People who run roughing pumps, forelines and load locks need to see the pressure there and have a signal when it is low enough to go on. They want a Pirani gauge (a heat-loss vacuum gauge) with its electronics built in, so that one cable to their controller does everything.

Zero, full scale and trip point must be adjustable with a small screwdriver while the gauge is on its port, yet safe from stray fingers. The user should see roughly where the trip is set. A failed or unplugged sensor must never signal good vacuum. The chamber must stay isolated from signal common. When process gas has spoiled the sensing part, a technician replaces it with ordinary hand tools and keeps the electronics.

The maker is an instrument firm with machining, sheet metal, moulding, casting, printing, welding, electronics and clean assembly, in house or at regular suppliers, and the usual component catalogues.

| Target | Value |
|---|---|
| Volume | 5,000 a year |
| Range | atmosphere to 0.001 mbar, nitrogen or dry air |
| Port | ISO 2861 KF25; user's clamp fills the first 10 mm above the seal face |
| Cable | 8P8C plug (IEC 60603-7), opposite the port |
| Supply | 24 V DC, 1.5 W at most |
| Signal | 2 V in vacuum, 10 V at atmosphere |
| Drift at atmosphere, 10 to 50 °C | under 0.1 V |
| Size, also while adjusting | 65 × 45 mm, 150 mm above the seal face |
| Mass | 200 g at most |
| Helium leak | under 1e-9 mbar·l/s |
| Overpressure | 10 bar absolute, with a clamp and ring rated for it |
| Push on the cable plug | 100 N |
| Knock at the top | 50 N |

## Design

**A wire long enough to read, short enough to fit**

The gauge measures how fast gas carries heat from a thin wire to a wall. With a fixed current, a wire driven hard enough to read at atmosphere would overheat in vacuum, where it can shed only about a thousandth of the heat. So I hold the wire's resistance constant in a bridge and read the voltage that this takes. At 1.35 times its cold resistance, tungsten is 0.35 / 0.0045 = 78 K warmer, so near 100 °C.

I want about 120 ohms, so that the signal stands well above the leads' resistance. In 0.01 mm tungsten that is about 170 mm of wire. A straight hairpin would need 85 mm legs, which puts the feedthrough pins near 129 mm; with lead room and an 18 mm jack above them, the gauge passes 150 mm. Coiled to 0.5 mm, the same wire fits in 26 mm legs.

The hairpin hangs from two feedthrough pins and loops round a PTFE bobbin on a bent wire, which is spot welded to the third pin. The coils' own spring keeps the loop in its groove. In a 10 mm bore the coils clear the wall by 5 − 1.95 − 0.25 = 2.8 mm. All three pins are insulated, which keeps the chamber off signal common.

Only the tube, one weld and the bought feedthrough hold vacuum. An elastomer seal would let the insert unscrew, but it adds a leak path, so I laser weld the rim to a 1 mm lip and replace the cell whole. The feedthrough's 9 mm cup hangs free in the bore, with 0.5 mm open round it.

A porous disc, 12.6 × 1.6 mm, keeps dust off the wire. A bowed circlip holds it, so it can be taken out and washed. A Pt1000 resistor is glued to the outside of the tube at 45.5 mm, beside the coils, and corrects for wall temperature.

**Carrying a housing on a 15 mm neck**

The tube is 316L, turned from bar, with three flats milled on one side. Overpressure is 0.9 MPa above the surroundings. The flats leave 1.2 mm of wall and the weld lip only 1 mm, so the hoop stress is at most 0.9 × 5 / 1 = 4.5 MPa. The knock matters more. It acts 120 mm above the seal face and gives about 5,700 N·mm at the filter shoulder. Taken as 15 mm outside and 12.7 inside, that section has a modulus of 161 mm³, so it sees 35 MPa against a yield near 200.

The housing has to grip this neck. A single 5.8 mm cradle at 33 mm would resist the knock with a couple of about 50 × 87 / 5.8 = 750 N. Two cradles 25 mm apart bring it down to 50 × 87 / 25 = 174 N. They key into two of the flats, which also stop the housing from turning or sliding. If one flat's shoulder took the whole 100 N plug push, it would bear it on 7.5 mm², at 13 MPa, which moulded PC-ABS stands, as it yields near 50. A 0.8 mm stainless saddle, 0.1 mm too shallow, is screwed down over the tube at each cradle.

A cast aluminium housing with the same walls would weigh about 100 g where plastic weighs 45, and would take the gauge to about 205 g. The board would also need insulating from it. At 5,000 a year I mould two PC-ABS shells in a V0 grade. The rear one carries the tube, board and wiring, and the front one is a lid, so the electronics can be worked on with the lid off.

A full rectangular board would lie between the tube and the rear wall and cut off the beams that hold the cradles. So the board is an L: 48 mm wide above the tube, with a 9 mm leg down the left.

**Three adjusters behind one strip**

The trimmers sit at the board's left edge, behind 3 mm holes. Loose plugs would get lost and a door would swing into the neighbours, so a strip slides in a dovetail channel. With all three trimmers at the top, 6.6 mm bodies side by side, the strip would have to drop about 21 mm and end 5.5 mm above the seal face, inside the clamp. I therefore put zero and full scale at the top and the trip near the bottom, on the board's leg. Now 15 mm either way just bares the holes, and the strip stops 11.5 mm above the seal face.

A stud in a slot sets the stops. A ridge on the strip's springy middle clicks in when shut and at each end. The same strip, held by a short slot, fills the right side, so one mould makes both.

The strips also hide the lid's hooks. Lid screws would need bosses, and the board already fills 48 of the 50.2 mm inside. Four hooks, 1.1 mm thick at the tip, bend about 1 mm to enter their windows. Their catches slope at 20°, which draws the seam shut and lets go when a screwdriver is twisted in one of two slots underneath.

An engraved dial on the front is a guide to the trip trimmer's 270° of turn. It has no pointer: the user slides the strip up and compares the arrow on the trimmer's rotor with it.

**Bought parts and the way it goes together**

I buy the feedthrough, filament, filter, circlip, Pt1000, jack, trimmers, a four-way JST PH socket and eight 2.2 × 8 tapping screws. Four leads join filament and resistor to that socket, so a cell changes with one plug and four screws.

1. Weld the rod to its pin, fit the bobbin, pinch the rod's tip, and stretch and weld the filament.
2. Lower this insert into the tube, weld the rim and leak test.
3. Fit filter and circlip, glue on the resistor, and solder the leads.
4. Screw the board into the rear shell, lay in the cell, press its lead sleeve into the moulded clip, fit the saddles and plug in.
5. Lay in both strips, snap on the lid, age the wire, trim, and apply the labels.

**Against the brief**

- **Size:** met. It is 57 mm wide and 40 mm deep over the flange. It is 122 mm tall shut and 136.5 mm with the strip up.
- **Mass:** met at about 150 g: tube 77, shells 45, the rest about 30.
- **Port, clamp and cable:** met. The strip's lowest position leaves 1.5 mm over the clamp space, and the jack faces up.
- **Power:** to be tested. At an estimated 0.2 W in the wire, √(0.2 / 162) = 35 mA, or 0.84 W from 24 V. I design for 1.1 W in all.
- **Range, signal and drift:** to be tested. I expect the correction to hold at atmosphere, but near 0.1 mbar the gauge may read about 12% low at 50 °C. I accept that for one simple resistor.
- **Sensor failure:** to be tested, on the trip and on the pressure signal. The trip is blocked when the wire has under 0.08 V across it. In high vacuum, at an estimated 0.2 mW, it still has √(0.0002 × 162) = 0.18 V. A dead or unplugged wire takes no voltage, which is below the 0.08 V, and would otherwise read as vacuum. So the same circuit also drives the pressure signal to 10.5 V, which is 0.5 V above atmosphere and well within the 24 V supply. It doesn't notice a Pt1000 that breaks or shorts alone, which could pull the reading toward vacuum. It must therefore also block the trip and drive the signal to 10.5 V when that resistance leaves the range the tube's temperature can give; those limits have still to be set.
- **Isolation:** met while the wire is whole, and measured on every cell. Missed if a broken end comes to rest on the tube wall, since one pin is at signal common. The bridge must be isolated from the supply and signals at the jack, so that a broken end on any metal leaves the chamber off signal common. Its supply, the way its reading and the dead-sensor signal cross to the jack's side, and the room for both on the board have still to be worked out, within 0.1 V of drift and the 1.5 − 1.1 = 0.4 W that is left. What this adds in drift and power has to be tested.
- **Leak rate:** to be tested on every cell.
- **Overpressure:** the tube has ample margin; the feedthrough's glass is to be tested.
- **Plug push:** to be tested. It passes through the jack's joints and the board's four screws before the flats' shoulders take it.
- **Knock:** to be tested. The upper saddle's feet see about 200 MPa at the edge of the screw heads, which is the yield of soft 304. The saddles are therefore quarter-hard 304, which yields near 500 MPa; its bends have to be tried, and I will still look for a set there. The 200 MPa is from the knock alone. The preload from drawing the saddle down by 0.1 mm has to be worked out and added before release, and if the total passes the yield, that 0.1 mm must shrink.
- **Trip setting in view:** met with the strip up. The dial has no pointer, and a straight slot would look the same after half a turn, so I buy all three trimmers with an arrow on the rotor. With its slot the arrow is 1.3 + 1.4 = 2.7 mm long, and shows whole through the 3 mm hole.
- **Adjustment and service:** met with screwdrivers. A new cell has to be trimmed at both ends of its range.

Two trade-offs remain. The lid opens without screws, so a straight pull at one end may free it at about 30 N, an estimate to be tested. And the plastic housing has to come off before the port is baked above 70 °C.

The board in the model that follows carries only the jack, the cell socket and the trimmers. The isolated bridge and the circuit that catches a dead sensor aren't in it yet, and they hold up its release.

design.py (build123d, millimetres) builds the pieces and their assembly, and ends with product, the parts list, where each made piece names the folder of its shop programs. Its other words: bodies: what moves as one, the first standing still; joins: how the copies of a body hold; joints: a tree, each at 0 in the pose drawn; after: joints that move first; holds_by: the pair that keeps a setting, or hand, or load; flexible: thin and springy; stops: copies that meet at the end of a range; order: each copy with the way it comes from, and how far; show: about six seconds of the product at work; stands: false if it is held, hung or bolted down; mounted: what a wall, door or bench holds; set: formed after fitting; along: threaded on before the wire is fixed; bends: pressed aside as the other moves; in_place: wound, tied or threaded where it sits; yearly: how many are made in a year; spec: the ratings, loads, sizes and flows of such a product; harnesses: wires and cables with their ends, holds and runs, cut to length.

FILE: design.py
"""Active Pirani vacuum gauge: a hot-wire cell on a KF25 flange, with its bridge circuit in a snapped housing."""
from math import cos, radians, sin, tan

from build123d import *


# Flanged tube; heights are from the seal face
FLANGE_D, FLANGE_RIM, FLANGE_BACK = 40, 3, 15  # ISO 2861 KF25
RECESS_D, RECESS_H = 26.2, 2.5  # ISO 2861 KF25, takes the centring ring
NECK_D, NECK_FILLET, EDGE_BREAK = 15, 0.8, 0.2
CONE_TOP = FLANGE_RIM + (FLANGE_D - NECK_D) / 2 * tan(radians(FLANGE_BACK))
TUBE_H, BORE_D, WELD_LIP_D, WELD_LIP_H = 66, 10, 12, 2
CRADLES, CRADLE_L, SENSOR_Z, SENSOR_FLAT_L = (33, 58), 6, 45.5, 8  # flats that key into the housing, and the compensator's
FLAT_Y, FLATS = 6.2, [*[(z, CRADLE_L) for z in CRADLES], (SENSOR_Z, SENSOR_FLAT_L)]
SEAT_D, FILTER_Z, FILTER_T = 12.7, 4.7, 1.6
FILTER_SEAT = FILTER_Z + FILTER_T
RING_D, RING_Z, RING_GROOVE_W = 13.5, 3.5, 1.5  # groove for a bowed circlip in a 1/2 inch bore
RING_T, RING_W, RING_H, RING_BOW_R = 0.9, 1.3, 1.4, 46  # the filter flattens it by 0.2
RING_GAP, RING_EAR, RING_EAR_X, RING_EYE = 5.6, 2.8, 4, 1.2
SADDLE_T, SADDLE_W, SADDLE_L, SADDLE_R, SADDLE_FOOT, SADDLE_NIP = 0.8, 8, 29, NECK_D / 2 + 0.05, 3, 0.1
SADDLE_Y = SADDLE_R - NECK_D / 2 + SADDLE_NIP  # the centre of its bow
SCREW_D, SCREW_L, SCREW_HEAD, SCREW_HOLE, PILOT_D, SCREW_X = 2.2, 8, (4.2, 1.8), 2.5, 1.8, 12

# Sensing insert, on a three-pin feedthrough
HEADER_D, HEADER_H, HEADER_RIM, HEADER_SPIGOT, HEADER_FLOOR, HEADER_BORE = 9, 5, 0.8, 0.6, 2.5, 7.6
PIN_D, PIN_L, PIN_TOP, PIN_R, SEAL_D, SEAL_L = 1, 15, 70, 2.5, 2.2, 3
SEALS = [(-PIN_R, 0), (PIN_R, 0), (0, PIN_R)]  # two pins for the filament, one for the support rod
BOBBIN_Z, ROD_H, ROD_BEND_R, ROD_ARM, PINCH = 32, 27, 2, 4.5, 1.55
BOBBIN_D, BOBBIN_L, BOBBIN_ROOT, BOBBIN_GROOVE, BOBBIN_HOLE = 5, 2.8, 3.8, 0.8, 1.05
COIL_D, COIL_L, COIL_START, FILAMENT_L = 0.5, 17, 4, 26
TAIL_D = 0.1  # the 0.01 wire is drawn thicker, and its coils as rods

# Housing; heights are from its middle, and the seam is y = 0
WIDTH, DEPTH, HEIGHT, MID = 57, 35, 96, 74
CORNER_R, EDGE_R, DRAFT = 6, 0.8, 2
WALL, RIB, INNER_DRAFT, RIB_DRAFT, PLAY = 2, 1, 1, 0.5, 0.1
FLOOR = DEPTH / 2 - WALL
NOTCHES, NOTCH_PITCH, NOTCH_Y, NOTCH_H, NOTCH_FLARE, NOTCH_DEPTH, NOTCH_R = 7, 12, 9.6, 3.2, 15, 1.2, 5
CHANNEL_X, CHANNEL_W, DOVETAIL = 26.5, 15.2, 38
CHANNEL_WALL = 1.4
ROOM_X = CHANNEL_X - CHANNEL_WALL
SEAM_L, SEAM_GAP, SEAM_DEPTH = 48.6, 1.2, 1
LIP_H = 2
LABEL, LABEL_R, LABEL_Z, LABEL_MARGIN, LABEL_RECESS = 35, 2.5, 23.5, 1, 0.6
SCALE_T = 0.5  # thick enough to take the engraved scale
RATING_T = 0.2
HOOKS = (-2 * NOTCH_PITCH, 2 * NOTCH_PITCH)  # under the covers, where a grip notch thins the wall
HOOK_W, HOOK_T, HOOK_SLIT, HOOK_ROOT, HOOK_CATCH, HOOK_TIP = 6, 1.1, 1.2, 6, 3.1, 6
BARB, BARB_H, BARB_SLOPE = 1.2, 0.9, 20  # the sloped catch draws the seam shut, and lets go when it is prised
HOOK_X = ROOM_X - 2 * PLAY
WINDOW_W, WINDOW_Y = HOOK_W + 6 * PLAY, (HOOK_CATCH + 1.5 * PLAY, HOOK_TIP)  # its edge keeps the hook bent by 0.3
PRY_X, PRY_W, PRY_H = 21, 5, LIP_H + 1  # two slots in the underside let a screwdriver bear on the lip
BOSS_D, RIB_L, BEAM_T = 4.6, 11, 1.2
BEAM_PITCH = CRADLE_L - BEAM_T - 2 * PLAY
SADDLE_SCREWS = [(x, z - MID) for z in CRADLES for x in (-SCREW_X, SCREW_X)]

# Side covers: the left one slides off the trimmers; its twin is fixed over the hooks in the right channel
COVER_L, COVER_W, COVER_T, COVER_X = 95, 14.85, 1.3, CHANNEL_X + 0.15
COVER_TRAVEL = 15  # each way: far enough to bare the screwdriver holes, and short of the KF clamp
STUD_W, STUD_H, STUD_CORE = 3.2, 2.2, 1.2
RIDGE_W, RIDGE_H, RIDGE_L, DETENT_W = 3.2, 0.7, 8, 3
SPRING_L, SPRING_RELIEF = 30, 0.45
NAIL_Z, NAIL_W, MARK_W, MARK_DEPTH, ARROW_BASE, ARROW_BAR, ARROW_TIP = 21, 1.5, 9, 0.25, 19, 16.5, 13
DOTS, DOT_D = (36.5, 32.5, -25), 1.6

# Trip scale: a band, and ticks as (angle, width, outer radius)
SCALE_Y, SCALE_IN, SCALE_OUT, SCALE_ARC, SCALE_DEPTH = -3, 7, 8.8, 270, 0.3
TICKS = [(a, 1.8, 10.8) for a in (189, 129, 57, -40)] + [(a, 1, 9.9) for a in (203, 152, 82, -10)]
STICKER_Z, STICKER_H, STICKER_T, STICKER_ARC = 7.5, 8, 0.1, 240

# Board and what stands on it; places are (x, height from the housing's middle)
BOARD_W, BOARD_H, BOARD_T, BOARD_Y = 48, 91, 1.6, 7
BAY_X, BAY_TOP = -15, -6  # the tube stands in this corner
BOARD_SCREWS = [(-12.5, 41), (12.5, 41), (-18, -2), (-19.5, CRADLES[0] - MID)]  # the first two flank the jack
JACK_W, JACK_H, JACK_L, JACK_Z = 15.3, 15.2, 17.8, HEIGHT / 2 - 0.4
MOUTH_Y, MOUTH_DEPTH, CONTACT_PITCH = 13.7, 14, 1.02  # IEC 60603-7 8P8C
MOUTH = [(11.9, 6.9), (6.3, 9.2), (4.1, 11.4)]  # IEC 60603-7 8P8C: plug, latch shoulder, latch
JACK_PEGS = [(x, -7.62) for x in (-5.715, 5.715)]  # from the jack's face
JACK_PINS = [(1.27 * (3.5 - n), -13.97 - 2.54 * (n % 2)) for n in range(8)]
TRIMMERS = {"vacuum": 41.5, "atmosphere": 34, "trip": -34}  # behind the left cover
TRIMMER_X, TRIMMER_PINS, ROTOR_Y, ACCESS_D = -21.5, [(0, 2.54), (2.54, 0), (0, -2.54)], 3, 3
TRIMMER_SIZE, TRIMMER_FACE, ROTOR_D, ROTOR_L, ROTOR_FACE = (4.7, 6.6, 7.3), -1, 3.2, 3, -1.3
SOCKET_X, SOCKET_Z, SOCKET_PINS = 11, -1, [(x, 0) for x in (-3, -1, 1, 3)]  # JST PH, 2 mm pitch
SOCKET_SIZE, SOCKET_OFFSET, SOCKET_FLOOR, SOCKET_MOUTH = (9.9, 4.5, 6), -0.55, 1.2, (8.9, 3.5)
SENSOR_SIZE, SENSOR_LEADS, SENSOR_TAIL, LEAD_D, LEG_L = (5, 1.3, 4), (1, -1), 3.5, 0.9, 3
BOARD_HOLES = [(SCREW_HOLE, [(0, 0)], BOARD_SCREWS), (3.2, [(0, JACK_Z)], JACK_PEGS), (0.76, [(0, JACK_Z)], JACK_PINS),
               (0.8, [(TRIMMER_X, z) for z in TRIMMERS.values()], TRIMMER_PINS),
               (0.75, [(SOCKET_X, SOCKET_Z)], SOCKET_PINS)]  # size, origins, pattern

# Wiring of the cell; heights are from the seal face
WIRE, FILAMENT_AMPS, SENSOR_AMPS = "AWG26 PTFE", 0.06, 0.0003  # stranded, one size for all four contacts
SHRINK_D, SHRINK_L, SHRINK_NIP = 2.2, 10, 0.04  # heat-shrink over each soldered pin
SHRINK_Z = TUBE_H - HEADER_H + (HEADER_FLOOR + SEAL_L) / 2  # it stands on the glass bead
FORK_Z = 84.5  # a band of tape pairs the filament's leads
TAPE_R, TAPE_ANGLES = NECK_D / 2 + LEAD_D, (190, 300)  # the compensator's leads lie on the tube and take its temperature
SLEEVE_D = 2.3  # from there on they run in a silicone sleeve of 1.5 bore
CLIP_X, CLIP_GAP, CLIP_LEAD_IN = 18.5, 1.9, 0.5  # it keeps them off the saddle's edge, the lid's hook and the seam
FILAMENT_LOOP, SENSOR_LOOP = [[1, -2, 90], [6, -9, 88], [9, -10, 78]], [[17, 0, 65], [14, -9, 66]]  # the fitter's way for the slack
UPWARD = (Align.CENTER, Align.CENTER, Align.MIN)


def across(y):
    """The plane at y, drawn on in x and z; it extrudes toward the front."""
    return Plane.XZ.offset(-y)


def make_tube():
    seat = SEAT_D / 2
    with BuildPart() as tube:
        with BuildSketch(Plane.XZ) as section:
            Polygon((RECESS_D / 2, 0), (FLANGE_D / 2, 0), (FLANGE_D / 2, FLANGE_RIM), (NECK_D / 2, CONE_TOP),
                    (NECK_D / 2, TUBE_H - WELD_LIP_H - (NECK_D - WELD_LIP_D) / 2), (WELD_LIP_D / 2, TUBE_H - WELD_LIP_H),
                    (WELD_LIP_D / 2, TUBE_H), (BORE_D / 2, TUBE_H),
                    (BORE_D / 2, FILTER_SEAT), (seat, FILTER_SEAT), (seat, RECESS_H), (RECESS_D / 2, RECESS_H), align=None)
            fillet(section.vertices().sort_by_distance((NECK_D / 2, CONE_TOP))[0], NECK_FILLET)
            chamfer(section.vertices().group_by(Axis.Y)[0], EDGE_BREAK)
            with Locations((0, RING_Z)):
                Rectangle(RING_D / 2, RING_GROOVE_W, align=Align.MIN, mode=Mode.SUBTRACT)
        revolve()
        for z, length in FLATS:
            with Locations((0, FLAT_Y + NECK_D / 2, z)):
                Box(NECK_D, NECK_D, length, mode=Mode.SUBTRACT)
    return tube.part


def make_feedthrough():  # cup, glass beads and insulated pins are drawn as one solid
    """Its rim is welded to the tube's lip; the cup hangs free in the bore and keeps the heat from the glass."""
    with BuildPart() as feedthrough:
        with BuildSketch():
            Circle(WELD_LIP_D / 2)
        extrude(amount=HEADER_RIM)
        for d, depth in (BORE_D - PLAY, HEADER_SPIGOT), (HEADER_D, HEADER_H):  # spigot and cup, each with a lead-in
            with BuildSketch():
                Circle(d / 2)
            extrude(amount=-depth)
            chamfer(feedthrough.edges().sort_by(Axis.Z)[0], 0.3)
        with Locations((0, 0, HEADER_RIM)):
            Hole(HEADER_BORE / 2, HEADER_RIM + HEADER_H - HEADER_FLOOR)
        for d, z, length in (SEAL_D, HEADER_FLOOR / 2 - HEADER_H, SEAL_L), (PIN_D, PIN_TOP - TUBE_H - PIN_L / 2, PIN_L):
            with Locations((0, 0, z)), Locations(SEALS):
                Cylinder(d / 2, length)
    return feedthrough.part


def rod_blank():
    with BuildPart() as rod:
        with BuildLine(Plane.YZ):
            FilletPolyline((0, ROD_H), (0, 0), (-ROD_BEND_R - ROD_ARM, 0), radius=ROD_BEND_R)
        with BuildSketch(Plane.XY.offset(ROD_H)):
            Circle(PIN_D / 2)
        sweep()
    return rod.part


def make_rod():
    """Its tip is pinched flat once the bobbin is on."""
    with BuildPart() as rod:
        add(rod_blank())
        with Locations((0, PINCH / 2 - ROD_BEND_R - ROD_ARM, 0)):
            Box(2 * PIN_D, PINCH, 2 * PIN_D, mode=Mode.SUBTRACT)
            Box(PINCH, PINCH, PIN_D / 2)
    return rod.part


def make_bobbin():
    with BuildPart() as bobbin:
        Cylinder(BOBBIN_D / 2, BOBBIN_L)
        Cylinder(BOBBIN_D / 2, BOBBIN_GROOVE, mode=Mode.SUBTRACT)
        Cylinder(BOBBIN_ROOT / 2, BOBBIN_GROOVE)
        Hole(BOBBIN_HOLE / 2)
    return bobbin.part


def make_filament():
    """A hairpin round the bobbin. Each coil is wound 3 mm short, so it pulls the loop into the groove."""
    leg = (BOBBIN_ROOT + TAIL_D) / 2
    with BuildPart() as filament:
        with BuildSketch():
            with Locations((leg, 0)):
                Circle(TAIL_D / 2)
        revolve(axis=Axis.Y, revolution_arc=180)
        for d, start, length in (TAIL_D, 0, FILAMENT_L), (COIL_D, COIL_START, COIL_L):
            with BuildSketch(Plane.XY.offset(start)):
                with GridLocations(2 * leg, 0, 2, 1):
                    Circle(d / 2)
            extrude(amount=length)
    return filament.part


def make_filter():  # porous right through, but drawn solid
    with BuildPart() as disc:
        with BuildSketch():
            Circle((SEAT_D - PLAY) / 2)
        extrude(amount=FILTER_T)
    return disc.part


def make_ring():
    """A bowed circlip: its ends lie in the groove, and its crown presses the filter onto the shoulder."""
    with BuildPart() as ring:
        with BuildSketch():
            Circle(RING_D / 2)
            Circle(RING_D / 2 - RING_W, mode=Mode.SUBTRACT)
            Rectangle(RING_D, RING_GAP, align=(Align.MIN, Align.CENTER), mode=Mode.SUBTRACT)
            with Locations((RING_EAR_X, 0)), GridLocations(0, RING_GAP, 1, 2):
                Circle(RING_EAR / 2)
                Circle(RING_EYE / 2, mode=Mode.SUBTRACT)
        extrude(amount=2 * RING_H, both=True)
        with BuildSketch(Plane.XZ):
            with Locations((0, RING_H - RING_BOW_R)):
                Circle(RING_BOW_R)
                Circle(RING_BOW_R - RING_T, mode=Mode.SUBTRACT)
        extrude(amount=RING_D, both=True, mode=Mode.INTERSECT)
    return ring.part


def make_saddle():
    """A strap over the tube. It is a little too shallow, so its screws draw it tight."""
    leg, foot = SADDLE_R + SADDLE_T / 2, SADDLE_FOOT - SADDLE_T / 2
    with BuildPart() as saddle:
        with BuildLine() as path:
            CenterArc((0, SADDLE_Y), leg, 180, 180)
            for side in -1, 1:
                FilletPolyline((side * leg, SADDLE_Y), (side * leg, foot), (side * SADDLE_L / 2, foot), radius=1.5 * SADDLE_T)
        with BuildSketch(Plane.YZ.offset(SADDLE_L / 2)):
            with Locations((foot, 0)):
                Rectangle(SADDLE_T, SADDLE_W)
        sweep(path=path.wire())
        corners = saddle.edges().filter_by(Axis.Y).group_by(Axis.X)
        fillet(corners[0] + corners[-1], SADDLE_T)
        with Locations(Plane.XZ), GridLocations(2 * SCREW_X, 0, 2, 1):
            Hole(SCREW_HOLE / 2)
    return saddle.part


def make_screw():  # pan head tapping screw, without thread and recess
    with BuildPart() as screw:
        for d, length in SCREW_HEAD, (SCREW_D, -SCREW_L):
            with BuildSketch():
                Circle(d / 2)
            extrude(amount=length)
        fillet(screw.edges().sort_by(Axis.Z)[-1], 0.8)
        chamfer(screw.edges().sort_by(Axis.Z)[0], 0.9)
    return screw.part


def half_block(width, height, depth, radius, draft):
    """A drafted block in front of the seam, with its two long edges rounded."""
    with BuildPart() as block:
        with BuildSketch(across(0)):
            Rectangle(width, height)
        extrude(amount=depth, taper=draft)
        fillet(block.faces().sort_by(Axis.Y)[0].edges().filter_by(Axis.Z), radius)
    return block.part


def end_edges(block):
    return [e for e in block.edges() if e.center().Y < -1 and abs(e.center().Z) > HEIGHT / 4]


def shell_outside():
    """The outer form of a shell, solid: grip notches and label recess."""
    block = half_block(WIDTH, HEIGHT, DEPTH / 2, CORNER_R, DRAFT)
    notch_floor = half_block(WIDTH - 2 * NOTCH_DEPTH, HEIGHT, DEPTH / 2 + 0.2, NOTCH_R, DRAFT)
    mouth = NOTCH_H / 2 + (DEPTH / 2 - NOTCH_Y) * tan(radians(NOTCH_FLARE))
    with BuildPart() as notches:
        with BuildSketch(Plane.YZ):
            with GridLocations(0, NOTCH_PITCH, 1, NOTCHES):
                Polygon((-NOTCH_Y, -NOTCH_H / 2), (-NOTCH_Y, NOTCH_H / 2), (-DEPTH / 2, mouth), (-DEPTH / 2, -mouth), align=None)
        extrude(amount=WIDTH, both=True)
        add(notch_floor, mode=Mode.SUBTRACT)
    with BuildPart() as outside:
        add(block)
        fillet(end_edges(outside), EDGE_R)
        add(notches.part, mode=Mode.SUBTRACT)
        with BuildSketch(across(LABEL_RECESS - DEPTH / 2)):
            with Locations((0, LABEL_Z)):
                RectangleRounded(LABEL + 2 * LABEL_MARGIN, LABEL + 2 * LABEL_MARGIN, LABEL_R)
        extrude(amount=WALL, taper=-10, mode=Mode.SUBTRACT)
    return outside.part


def half_shell():
    """What both shells share, lying in front of the seam."""
    with BuildPart() as room:
        add(half_block(2 * ROOM_X, HEIGHT - 2 * WALL, FLOOR, WALL, INNER_DRAFT))
        fillet(end_edges(room), EDGE_R)
    root, flank = CHANNEL_X + CHANNEL_W / 2 * tan(radians(RIB_DRAFT)), 3
    with BuildPart() as shell:
        add(shell_outside())
        add(room.part, mode=Mode.SUBTRACT)
        with BuildSketch():  # half of each dovetail channel
            Polygon((CHANNEL_X, 0), (root, -CHANNEL_W / 2), (root + flank, flank * tan(radians(DOVETAIL)) - CHANNEL_W / 2),
                    (root + flank, 0), align=None)
            mirror(about=Plane.YZ)
        extrude(amount=HEIGHT, both=True, mode=Mode.SUBTRACT)
        with BuildSketch(across(0)):  # shadow gap along the seam
            with GridLocations(0, HEIGHT, 1, 2):
                Rectangle(SEAM_L, 2 * SEAM_DEPTH)
        extrude(amount=SEAM_GAP / 2, mode=Mode.SUBTRACT)
        with BuildSketch(across(0)):  # the left cover's stud runs in a slot, the right one's is held
            for x, length in (-CHANNEL_X, 2 * COVER_TRAVEL), (CHANNEL_X, 4 * PLAY):
                with Locations((x, 0)):
                    Rectangle(2 * WALL, STUD_W + length)
        extrude(amount=STUD_W / 2 + 2 * PLAY, mode=Mode.SUBTRACT)
        with BuildSketch(across(0)):  # detents for the covers' ridges
            with Locations((CHANNEL_X, 0), *[(-CHANNEL_X, z) for z in (-COVER_TRAVEL, 0, COVER_TRAVEL)]):
                Rectangle(2 * WALL, DETENT_W)
        extrude(amount=RIDGE_L / 2 + 3 * PLAY, taper=RIB_DRAFT, mode=Mode.SUBTRACT)
    return shell.part


def end_openings():
    """The tube's hole in the underside and the jack's window in the top."""
    with BuildPart() as openings:
        with Locations((0, 0, -HEIGHT / 2)):
            Cylinder(NECK_D / 2 + 2 * PLAY, 3 * WALL)
        for reach in JACK_H - BOARD_Y + 3 * PLAY, -BOARD_Y - 2 * PLAY:
            with BuildSketch(across(0)):
                with Locations((0, HEIGHT / 2)):
                    Rectangle(JACK_W + 6 * PLAY, 3 * WALL)
            extrude(amount=reach, taper=RIB_DRAFT)
    return openings.part


def hook_places(x):
    return [(side * x, z) for side in (-1, 1) for z in HOOKS]


def make_front_shell():
    with BuildPart() as shell:
        add(half_shell())
        with BuildSketch(across(0)):  # lips
            with GridLocations(0, HEIGHT - WALL - SEAM_DEPTH, 1, 2):
                Rectangle(SEAM_L - 4 * PLAY, WALL - SEAM_DEPTH)
            with Locations((0, -HEIGHT / 2)):
                Rectangle(NECK_D + WALL, 3 * WALL, mode=Mode.SUBTRACT)
        extrude(amount=-LIP_H)
        add(end_openings(), mode=Mode.SUBTRACT)
        with BuildSketch(across(0)):  # the wall is cut back, so that the hooks can bend
            with Locations(hook_places(CHANNEL_X)):
                Rectangle(2 * WALL, HOOK_W + 2 * HOOK_SLIT)
        extrude(amount=HOOK_ROOT, taper=INNER_DRAFT, mode=Mode.SUBTRACT)
        with BuildSketch(across(HOOK_TIP)):  # hooks
            with Locations(hook_places(HOOK_X - HOOK_T / 2)):
                Rectangle(HOOK_T, HOOK_W)
        extrude(amount=HOOK_TIP + FLOOR, taper=-RIB_DRAFT)
        with BuildSketch(*[Plane.XY.offset(z) for z in HOOKS]):
            Polygon((HOOK_X, HOOK_CATCH), (HOOK_X + BARB, HOOK_CATCH + BARB * tan(radians(BARB_SLOPE))),
                    (HOOK_X + BARB, HOOK_CATCH + BARB_H), (HOOK_X, HOOK_TIP), align=None)
            mirror(about=Plane.YZ)
        extrude(amount=HOOK_W / 2, both=True)
    return shell.part


def make_rear_shell():
    """It carries the tube, the board and the wiring; the front shell is only a lid."""
    seat = BOARD_Y + BOARD_T
    with BuildPart() as beams:  # twin beams from wall to wall, raised in the middle to a cradle that keys into the tube's flat
        for length, top in (2 * ROOM_X, seat), (2 * SCREW_X, SADDLE_FOOT):
            with BuildSketch(across(SADDLE_FOOT)):
                with Locations([(0, z - MID) for z in CRADLES]), GridLocations(0, BEAM_PITCH, 1, 2):
                    Rectangle(length, BEAM_T)
            extrude(amount=SADDLE_FOOT - FLOOR, taper=-RIB_DRAFT)
            split(bisect_by=across(top), keep=Keep.BOTTOM)
        with BuildSketch():
            Circle(NECK_D / 2 + PLAY)
            Rectangle(2 * NECK_D, 2 * FLAT_Y, mode=Mode.INTERSECT)
        extrude(amount=-HEIGHT, mode=Mode.SUBTRACT)
    with BuildPart() as clip:  # two cheeks across the upper beams squeeze the sleeve of the compensator's leads
        with BuildSketch(across(SADDLE_FOOT)):
            with Locations((CLIP_X, CRADLES[1] - MID)), GridLocations(CLIP_GAP + RIB, 0, 2, 1):
                Rectangle(RIB, BEAM_PITCH + BEAM_T)
        extrude(amount=SADDLE_FOOT - FLOOR, taper=-RIB_DRAFT)
        chamfer(clip.edges().group_by(Axis.Y)[0].filter_by(Axis.Z).sort_by(Axis.X)[1:3], CLIP_LEAD_IN)
    with BuildPart() as shell:
        add(half_shell().mirror(Plane.XZ))
        with BuildSketch(across(0)):  # rebates for the lips
            with GridLocations(0, HEIGHT - 2 * WALL, 1, 2):
                Rectangle(SEAM_L, 2 * (WALL - SEAM_DEPTH + PLAY))
        extrude(amount=-LIP_H - 2 * PLAY, mode=Mode.SUBTRACT)
        add(end_openings(), mode=Mode.SUBTRACT)
        with BuildSketch(across(0)):  # pry slots
            with Locations((0, -HEIGHT / 2)), GridLocations(2 * PRY_X, 0, 2, 1):
                Rectangle(PRY_W, 2 * WALL)
        extrude(amount=-PRY_H, mode=Mode.SUBTRACT)
        with BuildSketch(across(WINDOW_Y[0])):  # windows for the hooks
            with Locations(hook_places(ROOM_X)):
                Rectangle(2 * WALL, WINDOW_W)
        extrude(amount=WINDOW_Y[0] - WINDOW_Y[1], mode=Mode.SUBTRACT)
        with BuildSketch(Plane.YZ.offset(-CHANNEL_X)):  # screwdriver holes, open to the seam
            with Locations([(0, z) for z in TRIMMERS.values()]):
                SlotCenterToCenter(2 * ROTOR_Y, ACCESS_D)
        extrude(amount=WALL, both=True, mode=Mode.SUBTRACT)
        add([beams.part, clip.part])
        with BuildSketch(across(seat)):  # these ribs take the push on the jack and on the socket
            with Locations(BOARD_SCREWS[:2]):
                Rectangle(RIB, RIB_L)
            with Locations((0, BAY_TOP + RIB)):
                Rectangle(RIB_L, RIB)
        extrude(amount=seat - FLOOR, taper=-RIB_DRAFT)
        for places, top in (SADDLE_SCREWS, SADDLE_FOOT), (BOARD_SCREWS, seat):  # bosses
            grow = (FLOOR - top) * tan(radians(RIB_DRAFT))
            with Locations(across(FLOOR)), Locations(places):
                Cone(BOSS_D / 2 + grow, BOSS_D / 2, FLOOR - top, align=UPWARD)
                Cone(PILOT_D / 2 - grow, PILOT_D / 2, FLOOR - top, align=UPWARD, mode=Mode.SUBTRACT)
    return shell.part


def make_cover():
    """A dovetail strip, its back on z = 0. The middle is eased off the flanks, as a leaf spring behind the ridge."""
    with BuildPart() as cover:
        for start, length, relief in ((-COVER_L / 2, COVER_L, SPRING_RELIEF),
                                      (SPRING_L / 2, (COVER_L - SPRING_L) / 2, 0), (-COVER_L / 2, (COVER_L - SPRING_L) / 2, 0)):
            with BuildSketch(Plane.YZ.offset(start)):
                Trapezoid(COVER_W - 2 * relief, COVER_T, 90 - DOVETAIL, align=(Align.CENTER, Align.MIN))
            extrude(amount=length)
        ends = cover.faces().sort_by(Axis.Z)[-1].edges().sort_by(Axis.X)
        fillet([ends[0], ends[-1]], 1)
        with BuildSketch(Plane.XY.offset(COVER_T)):  # thumbnail grooves, barred arrows and a dimple for each trimmer
            with Locations((NAIL_Z, 0)):
                Rectangle(NAIL_W, MARK_W)
            Polygon((ARROW_TIP, 0), (ARROW_BASE, -MARK_W / 2), (ARROW_BASE, MARK_W / 2), align=None)
            with Locations((ARROW_BAR, 0)):
                Rectangle(RIB, MARK_W, mode=Mode.SUBTRACT)
            mirror(about=Plane.YZ)
            with Locations([(x, 0) for x in DOTS]):
                Circle(DOT_D / 2)
        extrude(amount=-MARK_DEPTH, mode=Mode.SUBTRACT)
        with BuildSketch(Plane.XZ):  # the ridge clicks in when shut, and at each end of the travel
            with BuildLine():
                crest = ThreePointArc((-RIDGE_W / 2, 0), (0, -RIDGE_H), (RIDGE_W / 2, 0))
                Line(crest @ 0, crest @ 1)
            make_face()
        extrude(amount=RIDGE_L / 2, both=True)
        with BuildSketch():  # stop stud
            Rectangle(STUD_W, STUD_W)
        extrude(amount=-STUD_H, taper=INNER_DRAFT)
        with BuildSketch(Plane.XY.offset(-STUD_H)):  # cored, so that the face doesn't sink
            Circle(STUD_CORE / 2)
        extrude(amount=STUD_H + 2 * PLAY, taper=INNER_DRAFT, mode=Mode.SUBTRACT)
    return cover.part


def label(thickness):
    with BuildPart() as film:
        with BuildSketch():
            RectangleRounded(LABEL, LABEL, LABEL_R)
        extrude(amount=thickness)
    return film.part


def make_rating_label():
    return label(RATING_T)


def make_scale_label():
    with BuildPart() as film:
        add(label(SCALE_T))
        with BuildSketch(Plane((0, SCALE_Y, SCALE_T))):
            with BuildLine():
                CenterArc((0, 0), (SCALE_IN + SCALE_OUT) / 2, 90 - SCALE_ARC / 2, SCALE_ARC)
            trace(line_width=SCALE_OUT - SCALE_IN)
            for angle, width, radius in TICKS:
                with PolarLocations(radius, 1, angle):
                    Rectangle(radius - SCALE_IN - 1, width, align=(Align.MAX, Align.CENTER))
        extrude(amount=-SCALE_DEPTH, dir=(0, 0, 1), mode=Mode.SUBTRACT)
    return film.part


def make_sticker():
    with BuildPart() as sticker:
        with BuildSketch(Plane.XZ):
            with Locations((NECK_D / 2, 0)):
                Rectangle(STICKER_T, STICKER_H, align=Align.MIN)
        revolve(revolution_arc=STICKER_ARC)
    return sticker.part


def make_board():
    with BuildPart() as board:
        with BuildSketch() as outline:
            Rectangle(BOARD_W, BOARD_H)
            with Locations((BAY_X, BAY_TOP)):
                Rectangle(BOARD_W, BOARD_H, align=(Align.MIN, Align.MAX), mode=Mode.SUBTRACT)
            fillet(outline.vertices(), 1)
            for d, origins, places in BOARD_HOLES:
                with Locations(origins), Locations(places):
                    Circle(d / 2, mode=Mode.SUBTRACT)
        extrude(amount=BOARD_T)
    return board.part


def make_jack():
    """It stands on z = 0 with its face at y = 0, the latch toward the board."""
    with BuildPart() as jack:
        Box(JACK_W, JACK_L, JACK_H, align=(Align.CENTER, Align.MAX, Align.MIN))
        with BuildSketch(Plane.XZ):
            with Locations((0, MOUTH_Y)):
                for width, height in MOUTH:
                    Rectangle(width, height, align=(Align.CENTER, Align.MAX))
        extrude(amount=MOUTH_DEPTH, mode=Mode.SUBTRACT)
        with BuildSketch(Plane.XZ.offset(2)):  # the latch catches behind this step
            with Locations((0, MOUTH_Y)):
                Rectangle(MOUTH[1][0], MOUTH[2][1], align=(Align.CENTER, Align.MAX))
        extrude(amount=MOUTH_DEPTH - 2, mode=Mode.SUBTRACT)
        with BuildSketch(*[Plane.YZ.offset(CONTACT_PITCH * (n - 3.5)) for n in range(8)]):  # spring contacts
            with Locations((-8, MOUTH_Y - 1.2)):
                Rectangle(10, 0.4, rotation=18)
        extrude(amount=0.2, both=True)
        for places, d in (JACK_PEGS, 3.1), (JACK_PINS, 0.5):
            with BuildSketch():
                with Locations(places):
                    Circle(d / 2)
            extrude(amount=-LEG_L)
    return jack.part


def make_trimmer():
    with BuildPart() as body:
        with Locations((TRIMMER_FACE, 0, 0)):
            Box(*TRIMMER_SIZE, align=(Align.MIN, Align.CENTER, Align.MIN))
        with Locations((0, 0, BOARD_Y - ROTOR_Y)):
            Cylinder((ROTOR_D + PLAY) / 2, 2 * (ROTOR_FACE + ROTOR_L), rotation=(0, 90, 0), mode=Mode.SUBTRACT)
        with BuildSketch():
            with Locations(TRIMMER_PINS):
                Circle(0.25)
        extrude(amount=-LEG_L)
    return body.part


def make_rotor():
    with BuildPart() as rotor:
        with BuildSketch(Plane.YZ.offset(ROTOR_FACE)):
            Circle(ROTOR_D / 2)
        extrude(amount=ROTOR_L)
        with Locations((ROTOR_FACE, 0, 0)):  # screwdriver slot
            Box(2, 0.6, 2.6, mode=Mode.SUBTRACT)
        with BuildSketch(Plane.YZ.offset(ROTOR_FACE)):  # a shallow head makes the slot an arrow, upright at mid-turn
            Polygon((-1.1, 0.3), (1.1, 0.3), (0, 1.4), align=None)
        extrude(amount=0.3, mode=Mode.SUBTRACT)
    return rotor.part


def make_socket():  # without its contact posts and keying
    with BuildPart() as socket:
        with Locations((0, SOCKET_OFFSET, 0)):
            Box(*SOCKET_SIZE, align=UPWARD)
        with Locations((0, SOCKET_OFFSET, SOCKET_FLOOR)):
            Box(*SOCKET_MOUTH, SOCKET_SIZE[2], align=UPWARD, mode=Mode.SUBTRACT)
        with BuildSketch():
            with Locations(SOCKET_PINS):
                Circle(0.3)
        extrude(amount=-LEG_L)
    return socket.part


def make_compensator():
    """A platinum resistor, its glued face at y = 0, with the roots of its two flying leads."""
    with BuildPart() as sensor:
        Box(*SENSOR_SIZE, align=(Align.CENTER, Align.MIN, Align.CENTER))
        with BuildSketch(Plane.YZ):
            with Locations([(SENSOR_SIZE[1] / 2, z) for z in SENSOR_LEADS]):
                Circle(LEAD_D / 2)
        extrude(amount=-SENSOR_TAIL)
    return sensor.part


def make_pin_sleeve():  # as shrunk, but without the bulge over the soldered lap
    with BuildPart() as sleeve:
        with BuildSketch():
            Circle(SHRINK_D / 2)
            Circle((PIN_D - SHRINK_NIP) / 2, mode=Mode.SUBTRACT)
        extrude(amount=SHRINK_L)
    return sleeve.part


def taped(angle):
    """A place under the band of polyimide tape round the tube, which keeps any pull off the compensator."""
    x, y = cos(radians(angle)), sin(radians(angle))
    return {"by": "tape", "on": "Flanged tube-1", "at": [TAPE_R * x, TAPE_R * y, SENSOR_Z], "along": [-y, x, 0]}


if __name__ == "__main__":
    cover, trimmer, rotor, screw, saddle = make_cover(), make_trimmer(), make_rotor(), make_screw(), make_saddle()
    label_y, upright = DEPTH / 2 - LABEL_RECESS, (90, 0, 0)
    screw_seats = (SADDLE_SCREWS, SADDLE_FOOT - SADDLE_T), (BOARD_SCREWS, BOARD_Y)
    assembly = Compound(children=[
        Location() * make_tube(),  # Flanged tube-1
        Location((0, 0, TUBE_H)) * make_feedthrough(),  # Feedthrough-1
        Location((0, PIN_R + PIN_D, BOBBIN_Z)) * make_rod(),  # Support rod-1
        Location((0, 0, BOBBIN_Z), upright) * make_bobbin(),  # Bobbin-1
        Location((0, 0, BOBBIN_Z)) * make_filament(),  # Filament-1
        Location((0, 0, FILTER_Z)) * make_filter(),  # Filter-1
        Location((0, 0, RING_Z)) * make_ring(),  # Spring ring-1
        Location((0, 0, MID)) * make_front_shell(),  # Front shell-1
        *[Location((0, 0, z)) * saddle for z in CRADLES],  # Saddle
        *[Location((x, y, MID + z), upright) * screw for places, y in screw_seats for x, z in places],  # Screw
        Location((0, 0, MID)) * make_rear_shell(),  # Rear shell-1
        *[Location((side * COVER_X, 0, MID), (0, side * 90, 0)) * cover for side in (-1, 1)],  # Side cover
        Location((0, -label_y, MID + LABEL_Z), upright) * make_scale_label(),  # Scale label-1
        Location((0, label_y, MID + LABEL_Z), (-90, 0, 0)) * make_rating_label(),  # Rating label-1
        Location((0, 0, STICKER_Z), (0, 0, -90 - STICKER_ARC / 2)) * make_sticker(),  # Sticker-1
        Location((0, BOARD_Y + BOARD_T, MID), upright) * make_board(),  # Board-1
        Location((0, BOARD_Y, MID + JACK_Z), upright) * make_jack(),  # Jack-1
        *[Location((TRIMMER_X, BOARD_Y, MID + z), upright) * trimmer for z in TRIMMERS.values()],  # Trimmer
        *[Location((TRIMMER_X, ROTOR_Y, MID + z)) * rotor for z in TRIMMERS.values()],  # Trimmer rotor
        Location((SOCKET_X, BOARD_Y, MID + SOCKET_Z), upright) * make_socket(),  # Cell socket-1
        Location((0, FLAT_Y, SENSOR_Z)) * make_compensator(),  # Compensator-1
        *[Location((x, y, SHRINK_Z)) * make_pin_sleeve() for x, y in SEALS[:2]],  # Pin sleeve
    ])

RED, KOVAR = "#c8402c plastic", "nickel alloy Kovar"
TRIMMER = "cermet trimmer potentiometer 6 mm 10k, side adjust, 270 deg, arrow on the rotor"
ABOVE, BELOW, FRONT, BEHIND, LEFT, RIGHT = [0, 0, 1], [0, 0, -1], [0, -1, 0], [0, 1, 0], [-1, 0, 0], [1, 0, 0]
product = {
    "name": "Active Pirani vacuum gauge, KF25",
    "yearly": 5000,
    "pieces": {
        "Flanged tube": {"folder": "tube", "material": "stainless steel 316L", "finish": "stainless steel"},
        "Feedthrough": {"bought": "hermetic feedthrough, Kovar and matched sealing glass, 3 insulated gold-plated pins, weld rim 12",
                        "material": KOVAR, "finish": KOVAR, "grams": 2.3},
        "Support rod": {"folder": "rod", "material": KOVAR, "finish": KOVAR, "set": True},
        "Bobbin": {"folder": "bobbin", "material": "PTFE", "finish": "white plastic"},
        "Filament": {"bought": "gold-plated tungsten filament, wire 0.01, coil 0.5, 120 ohm 0.2 W", "material": "tungsten",
                     "finish": "gold", "grams": 0.001, "flexible": True},
        "Filter": {"bought": "porous sintered 316L filter disc 12.6 x 1.6, 40 um", "material": "stainless steel 316L",
                   "finish": "stainless steel", "grams": 0.8},
        "Spring ring": {"bought": "bowed internal circlip for a 12.7 bore, 0.9 thick, stainless",
                        "material": "stainless spring steel 301", "finish": "stainless steel", "grams": 0.3, "flexible": True},
        "Front shell": {"folder": "front_shell", "material": "PC-ABS V0", "finish": RED},
        "Saddle": {"folder": "saddle", "material": "stainless steel 304 quarter-hard", "finish": "stainless steel", "flexible": True},
        "Screw": {"bought": "TAPPING 2.2x8"},
        "Rear shell": {"folder": "rear_shell", "material": "PC-ABS V0", "finish": RED},
        "Side cover": {"folder": "cover", "material": "PC-ABS V0", "finish": "#6e7370 plastic", "flexible": True},
        "Scale label": {"folder": "scale_label", "material": "PET", "finish": "#d2d3ce plastic"},
        "Rating label": {"folder": "rating_label", "material": "PET", "finish": "#d2d3ce plastic"},
        "Sticker": {"bought": "self-adhesive inspection label 32 x 8", "material": "PET", "finish": "white plastic",
                    "grams": 0.04, "flexible": True},
        "Board": {"folder": "board", "material": "FR4", "finish": "green plastic"},
        "Jack": {"bought": "modular jack 8P8C (RJ45), right angle, through-hole", "finish": "black plastic", "grams": 3},
        "Trimmer": {"bought": TRIMMER, "finish": "blue plastic", "grams": 0.8},
        "Trimmer rotor": {"bought": TRIMMER, "finish": "white plastic", "grams": 0.1},
        "Cell socket": {"bought": "JST PH socket B4B-PH-K, 4 ways", "finish": "white plastic", "grams": 0.2},
        "Compensator": {"bought": "Pt1000 surface sensor 5 x 4 with AWG26 PTFE flying leads, 100 long", "finish": "white plastic",
                        "grams": 0.2},
        "Pin sleeve": {"bought": "heat-shrink sleeve 3/1, 10 long, polyolefin", "finish": "black plastic", "grams": 0.04,
                       "flexible": True},
    },
    "bodies": {"gauge": ["Flanged tube-1"], "cover": ["Side cover-1"],
               **{f"{name} rotor": [f"Trimmer rotor-{n}"] for n, name in enumerate(TRIMMERS, 1)}},
    "joins": [
        ["Support rod-1", "Feedthrough-1", "weld"],  # two spot welds on its lap with the third pin
        ["Support rod-1", "Bobbin-1", "stake"],  # the pinched tip keeps the bobbin captive, free to turn
        ["Filament-1", "Feedthrough-1", "weld"],  # a spot weld on each of the other two
        ["Feedthrough-1", "Flanged tube-1", "weld"],  # laser butt weld, right through the lip, so that no crevice is left inside
        ["Spring ring-1", "Flanged tube-1", "snap"],
        *[[part, "Board-1", "solder"] for part in ("Jack-1", "Trimmer-1", "Trimmer-2", "Trimmer-3", "Cell socket-1")],
        *[[f"Saddle-{n}", "Flanged tube-1", "clamp"] for n in (1, 2)],
        ["Compensator-1", "Flanged tube-1", "glue"],  # heat-conducting epoxy
        *[[f"Pin sleeve-{n}", "Feedthrough-1", "press"] for n in (1, 2)],  # shrunk on
        ["Front shell-1", "Rear shell-1", "snap"],  # four hooks
        # The labels are self-adhesive
        ["Scale label-1", "Front shell-1", "glue"], ["Rating label-1", "Rear shell-1", "glue"], ["Sticker-1", "Flanged tube-1", "glue"],
    ],
    "joints": [
        # The cover's detents and stops lie half in each shell; only one shell is named
        {"name": "cover", "type": "slide", "on": "gauge", "moves": "cover", "at": [-COVER_X, 0, MID], "axis": ABOVE,
         "range": [-COVER_TRAVEL, COVER_TRAVEL], "holds_by": ["Side cover-1", "Rear shell-1"]},
        *[{"name": name, "type": "hinge", "on": "gauge", "moves": f"{name} rotor", "at": [TRIMMER_X, ROTOR_Y, MID + z],
           "axis": RIGHT, "range": [-SCALE_ARC / 2, SCALE_ARC / 2], "after": {"cover": -COVER_TRAVEL if z > 0 else COVER_TRAVEL},
           "holds_by": [f"Trimmer rotor-{n}", f"Trimmer-{n}"]} for n, (name, z) in enumerate(TRIMMERS.items(), 1)],
    ],
    "stops": [{"joint": "cover", "at": end, "between": ["Side cover-1", "Rear shell-1"]} for end in (-COVER_TRAVEL, COVER_TRAVEL)],
    "bends": [["Side cover-1", "Front shell-1"], ["Side cover-1", "Rear shell-1"]],
    # One harness, made up on the cell and renewed with it. Supply and signals pass the jack, which is on the board
    "harnesses": [{
        "name": "Cell", "after": "Compensator-1",
        "ends": {
            "plug": {"board": "Board-1", "ref": "J2", "by": "JST PH 4", "after": "Screw-4"},  # PHR-4, crimp contacts SPH-002T-P0.5S
            **{f"pin{n}": {"on": "Feedthrough-1", "by": "solder", "at": [x, y, PIN_TOP], "out": ABOVE}  # a 3 mm lap, in tin-silver
               for n, (x, y) in enumerate(SEALS[:2], 1)},
            "sensor": {"on": "Compensator-1", "by": "lead", "at": [-SENSOR_TAIL, FLAT_Y + SENSOR_SIZE[1] / 2, SENSOR_Z],
                       "out": LEFT, "row": BELOW, "pitch": SENSOR_LEADS[0] - SENSOR_LEADS[1]}},
        "holds": {
            "fork": {"at": [0, 0, FORK_Z], "along": ABOVE},
            **{f"tape{n}": taped(angle) for n, angle in enumerate(TAPE_ANGLES, 1)},
            "clip": {"by": "Rear shell-1", "at": [CLIP_X, BOARD_Y + BOARD_T - SLEEVE_D / 2, CRADLES[1]], "along": ABOVE, "after": "@cell"}},
        "runs": [  # both loops let the plug out of its socket, with no pull on the glass seals or the clip
            *[{"via": [f"pin{n}", 14, [x, y, SHRINK_Z + SHRINK_L + 2], "fork"], "dressed": True} for n, (x, y) in enumerate(SEALS[:2], 1)],
            ["fork", 36, *FILAMENT_LOOP, "plug"],
            ["sensor", 11, "tape1", 16.5, "tape2"],
            {"via": ["tape2", 28, "clip", 37, *SENSOR_LOOP, "plug"], "cover": "grey sleeve"}],
        "wires": [["FIL", "plug.1", "pin1.1", f"{WIRE} red", FILAMENT_AMPS], ["GND", "plug.2", "pin2.1", f"{WIRE} black", FILAMENT_AMPS],
                  ["GND", "plug.3", "sensor.1", f"{WIRE} white", SENSOR_AMPS], ["COMP", "plug.4", "sensor.2", f"{WIRE} white", SENSOR_AMPS]],
    }],
    "order": [
        {"group": "insert", "steps": [
            {"put": ["Feedthrough-1"]},
            {"put": ["Support rod-1"], "from": BELOW, "travel": 15},
            {"put": ["Bobbin-1"], "from": FRONT, "travel": 8},
            {"put": ["Filament-1"], "in_place": "threaded"}]},  # looped round the bobbin and stretched
        {"group": "cell", "steps": [
            {"put": ["Flanged tube-1"]},
            {"put": ["@insert"], "from": ABOVE, "travel": 55},
            {"put": ["Filter-1"], "from": BELOW, "travel": 10},
            {"put": ["Spring ring-1"], "from": BELOW, "travel": 10},
            {"put": ["Compensator-1"], "from": BEHIND, "travel": 15},
            {"put": ["Pin sleeve-1", "Pin sleeve-2"], "from": ABOVE, "travel": 8}]},  # slid down the leads, once these are soldered
        {"group": "circuit", "steps": [
            {"put": ["Board-1"]},
            {"put": ["Jack-1", "Cell socket-1"], "from": FRONT, "travel": 10},
            *[{"put": [f"Trimmer-{n}", f"Trimmer rotor-{n}"], "from": FRONT, "travel": 20} for n in (1, 2, 3)]]},
        {"put": ["Rear shell-1"]},
        {"put": ["@circuit"], "from": FRONT, "travel": 25},
        {"put": [f"Screw-{n}" for n in (5, 6, 7, 8)], "from": FRONT, "travel": 25},
        {"put": ["@cell"], "from": FRONT, "travel": 35},
        {"put": ["Saddle-1", "Saddle-2"], "from": FRONT, "travel": 25},
        {"put": [f"Screw-{n}" for n in (1, 2, 3, 4)], "from": FRONT, "travel": 25},
        {"put": ["Side cover-1", "Side cover-2"], "from": FRONT, "travel": 30},
        {"put": ["Front shell-1"], "from": FRONT, "travel": 30},
        {"put": ["Scale label-1"], "from": FRONT, "travel": 10},
        {"put": ["Rating label-1"], "from": BEHIND, "travel": 10},
        {"put": ["Sticker-1"], "in_place": "wound"},  # rolled on, two thirds round the neck
    ],
    "show": [
        {"move": {"cover": -COVER_TRAVEL}, "seconds": 1},
        {"move": {"atmosphere": 90}, "seconds": 0.8},
        {"move": {"vacuum": -90}, "seconds": 0.8},
        {"move": {"cover": COVER_TRAVEL}, "seconds": 1.5},
        {"move": {"trip": SCALE_ARC / 2}, "seconds": 1},
        {"move": {"cover": 0}, "seconds": 0.9},
    ],
    "stands": False, "mounted": ["Flanged tube-1"],  # clamped to its port in use
    "spec": {
        "size": [WIDTH, FLANGE_D, MID + HEIGHT / 2], "grams": 150, "volts": 24, "watts": 1.1,
        "mates": [["Flanged tube-1", "KF25 flange", [0, 0, 0], BELOW],
                  ["Jack-1", "8P8C jack", [0, BOARD_Y - MOUTH_Y + MOUTH[0][1] / 2, MID + JACK_Z], ABOVE]],
        "vacuum": ["Flanged tube-1", "Feedthrough-1", "Support rod-1", "Bobbin-1", "Filament-1", "Filter-1", "Spring ring-1"],
        "mbar": 0.001, "bar": 10, "range_c": [10, 50], "bake_c": 70, "meets": ["N2", "dry air"], "hot": {"Filament-1": 100},
        "loads": [{"in": "Flanged tube-1", "bar": 10}, {"on": "Jack-1", "newtons": 100, "way": BELOW},
                  {"on": "Front shell-1", "newtons": 50, "way": BEHIND, "at": [0, -DEPTH / 2, MID + HEIGHT / 2 - WALL]}],
        # Nothing flows through: gas passes the filter's pores into a dead end at the filament
        "flows": [{"of": "air", "bar": 1, "in": [0, 0, 1], "out": [0, 0, BOBBIN_Z + COIL_L / 2]}],
    },
}
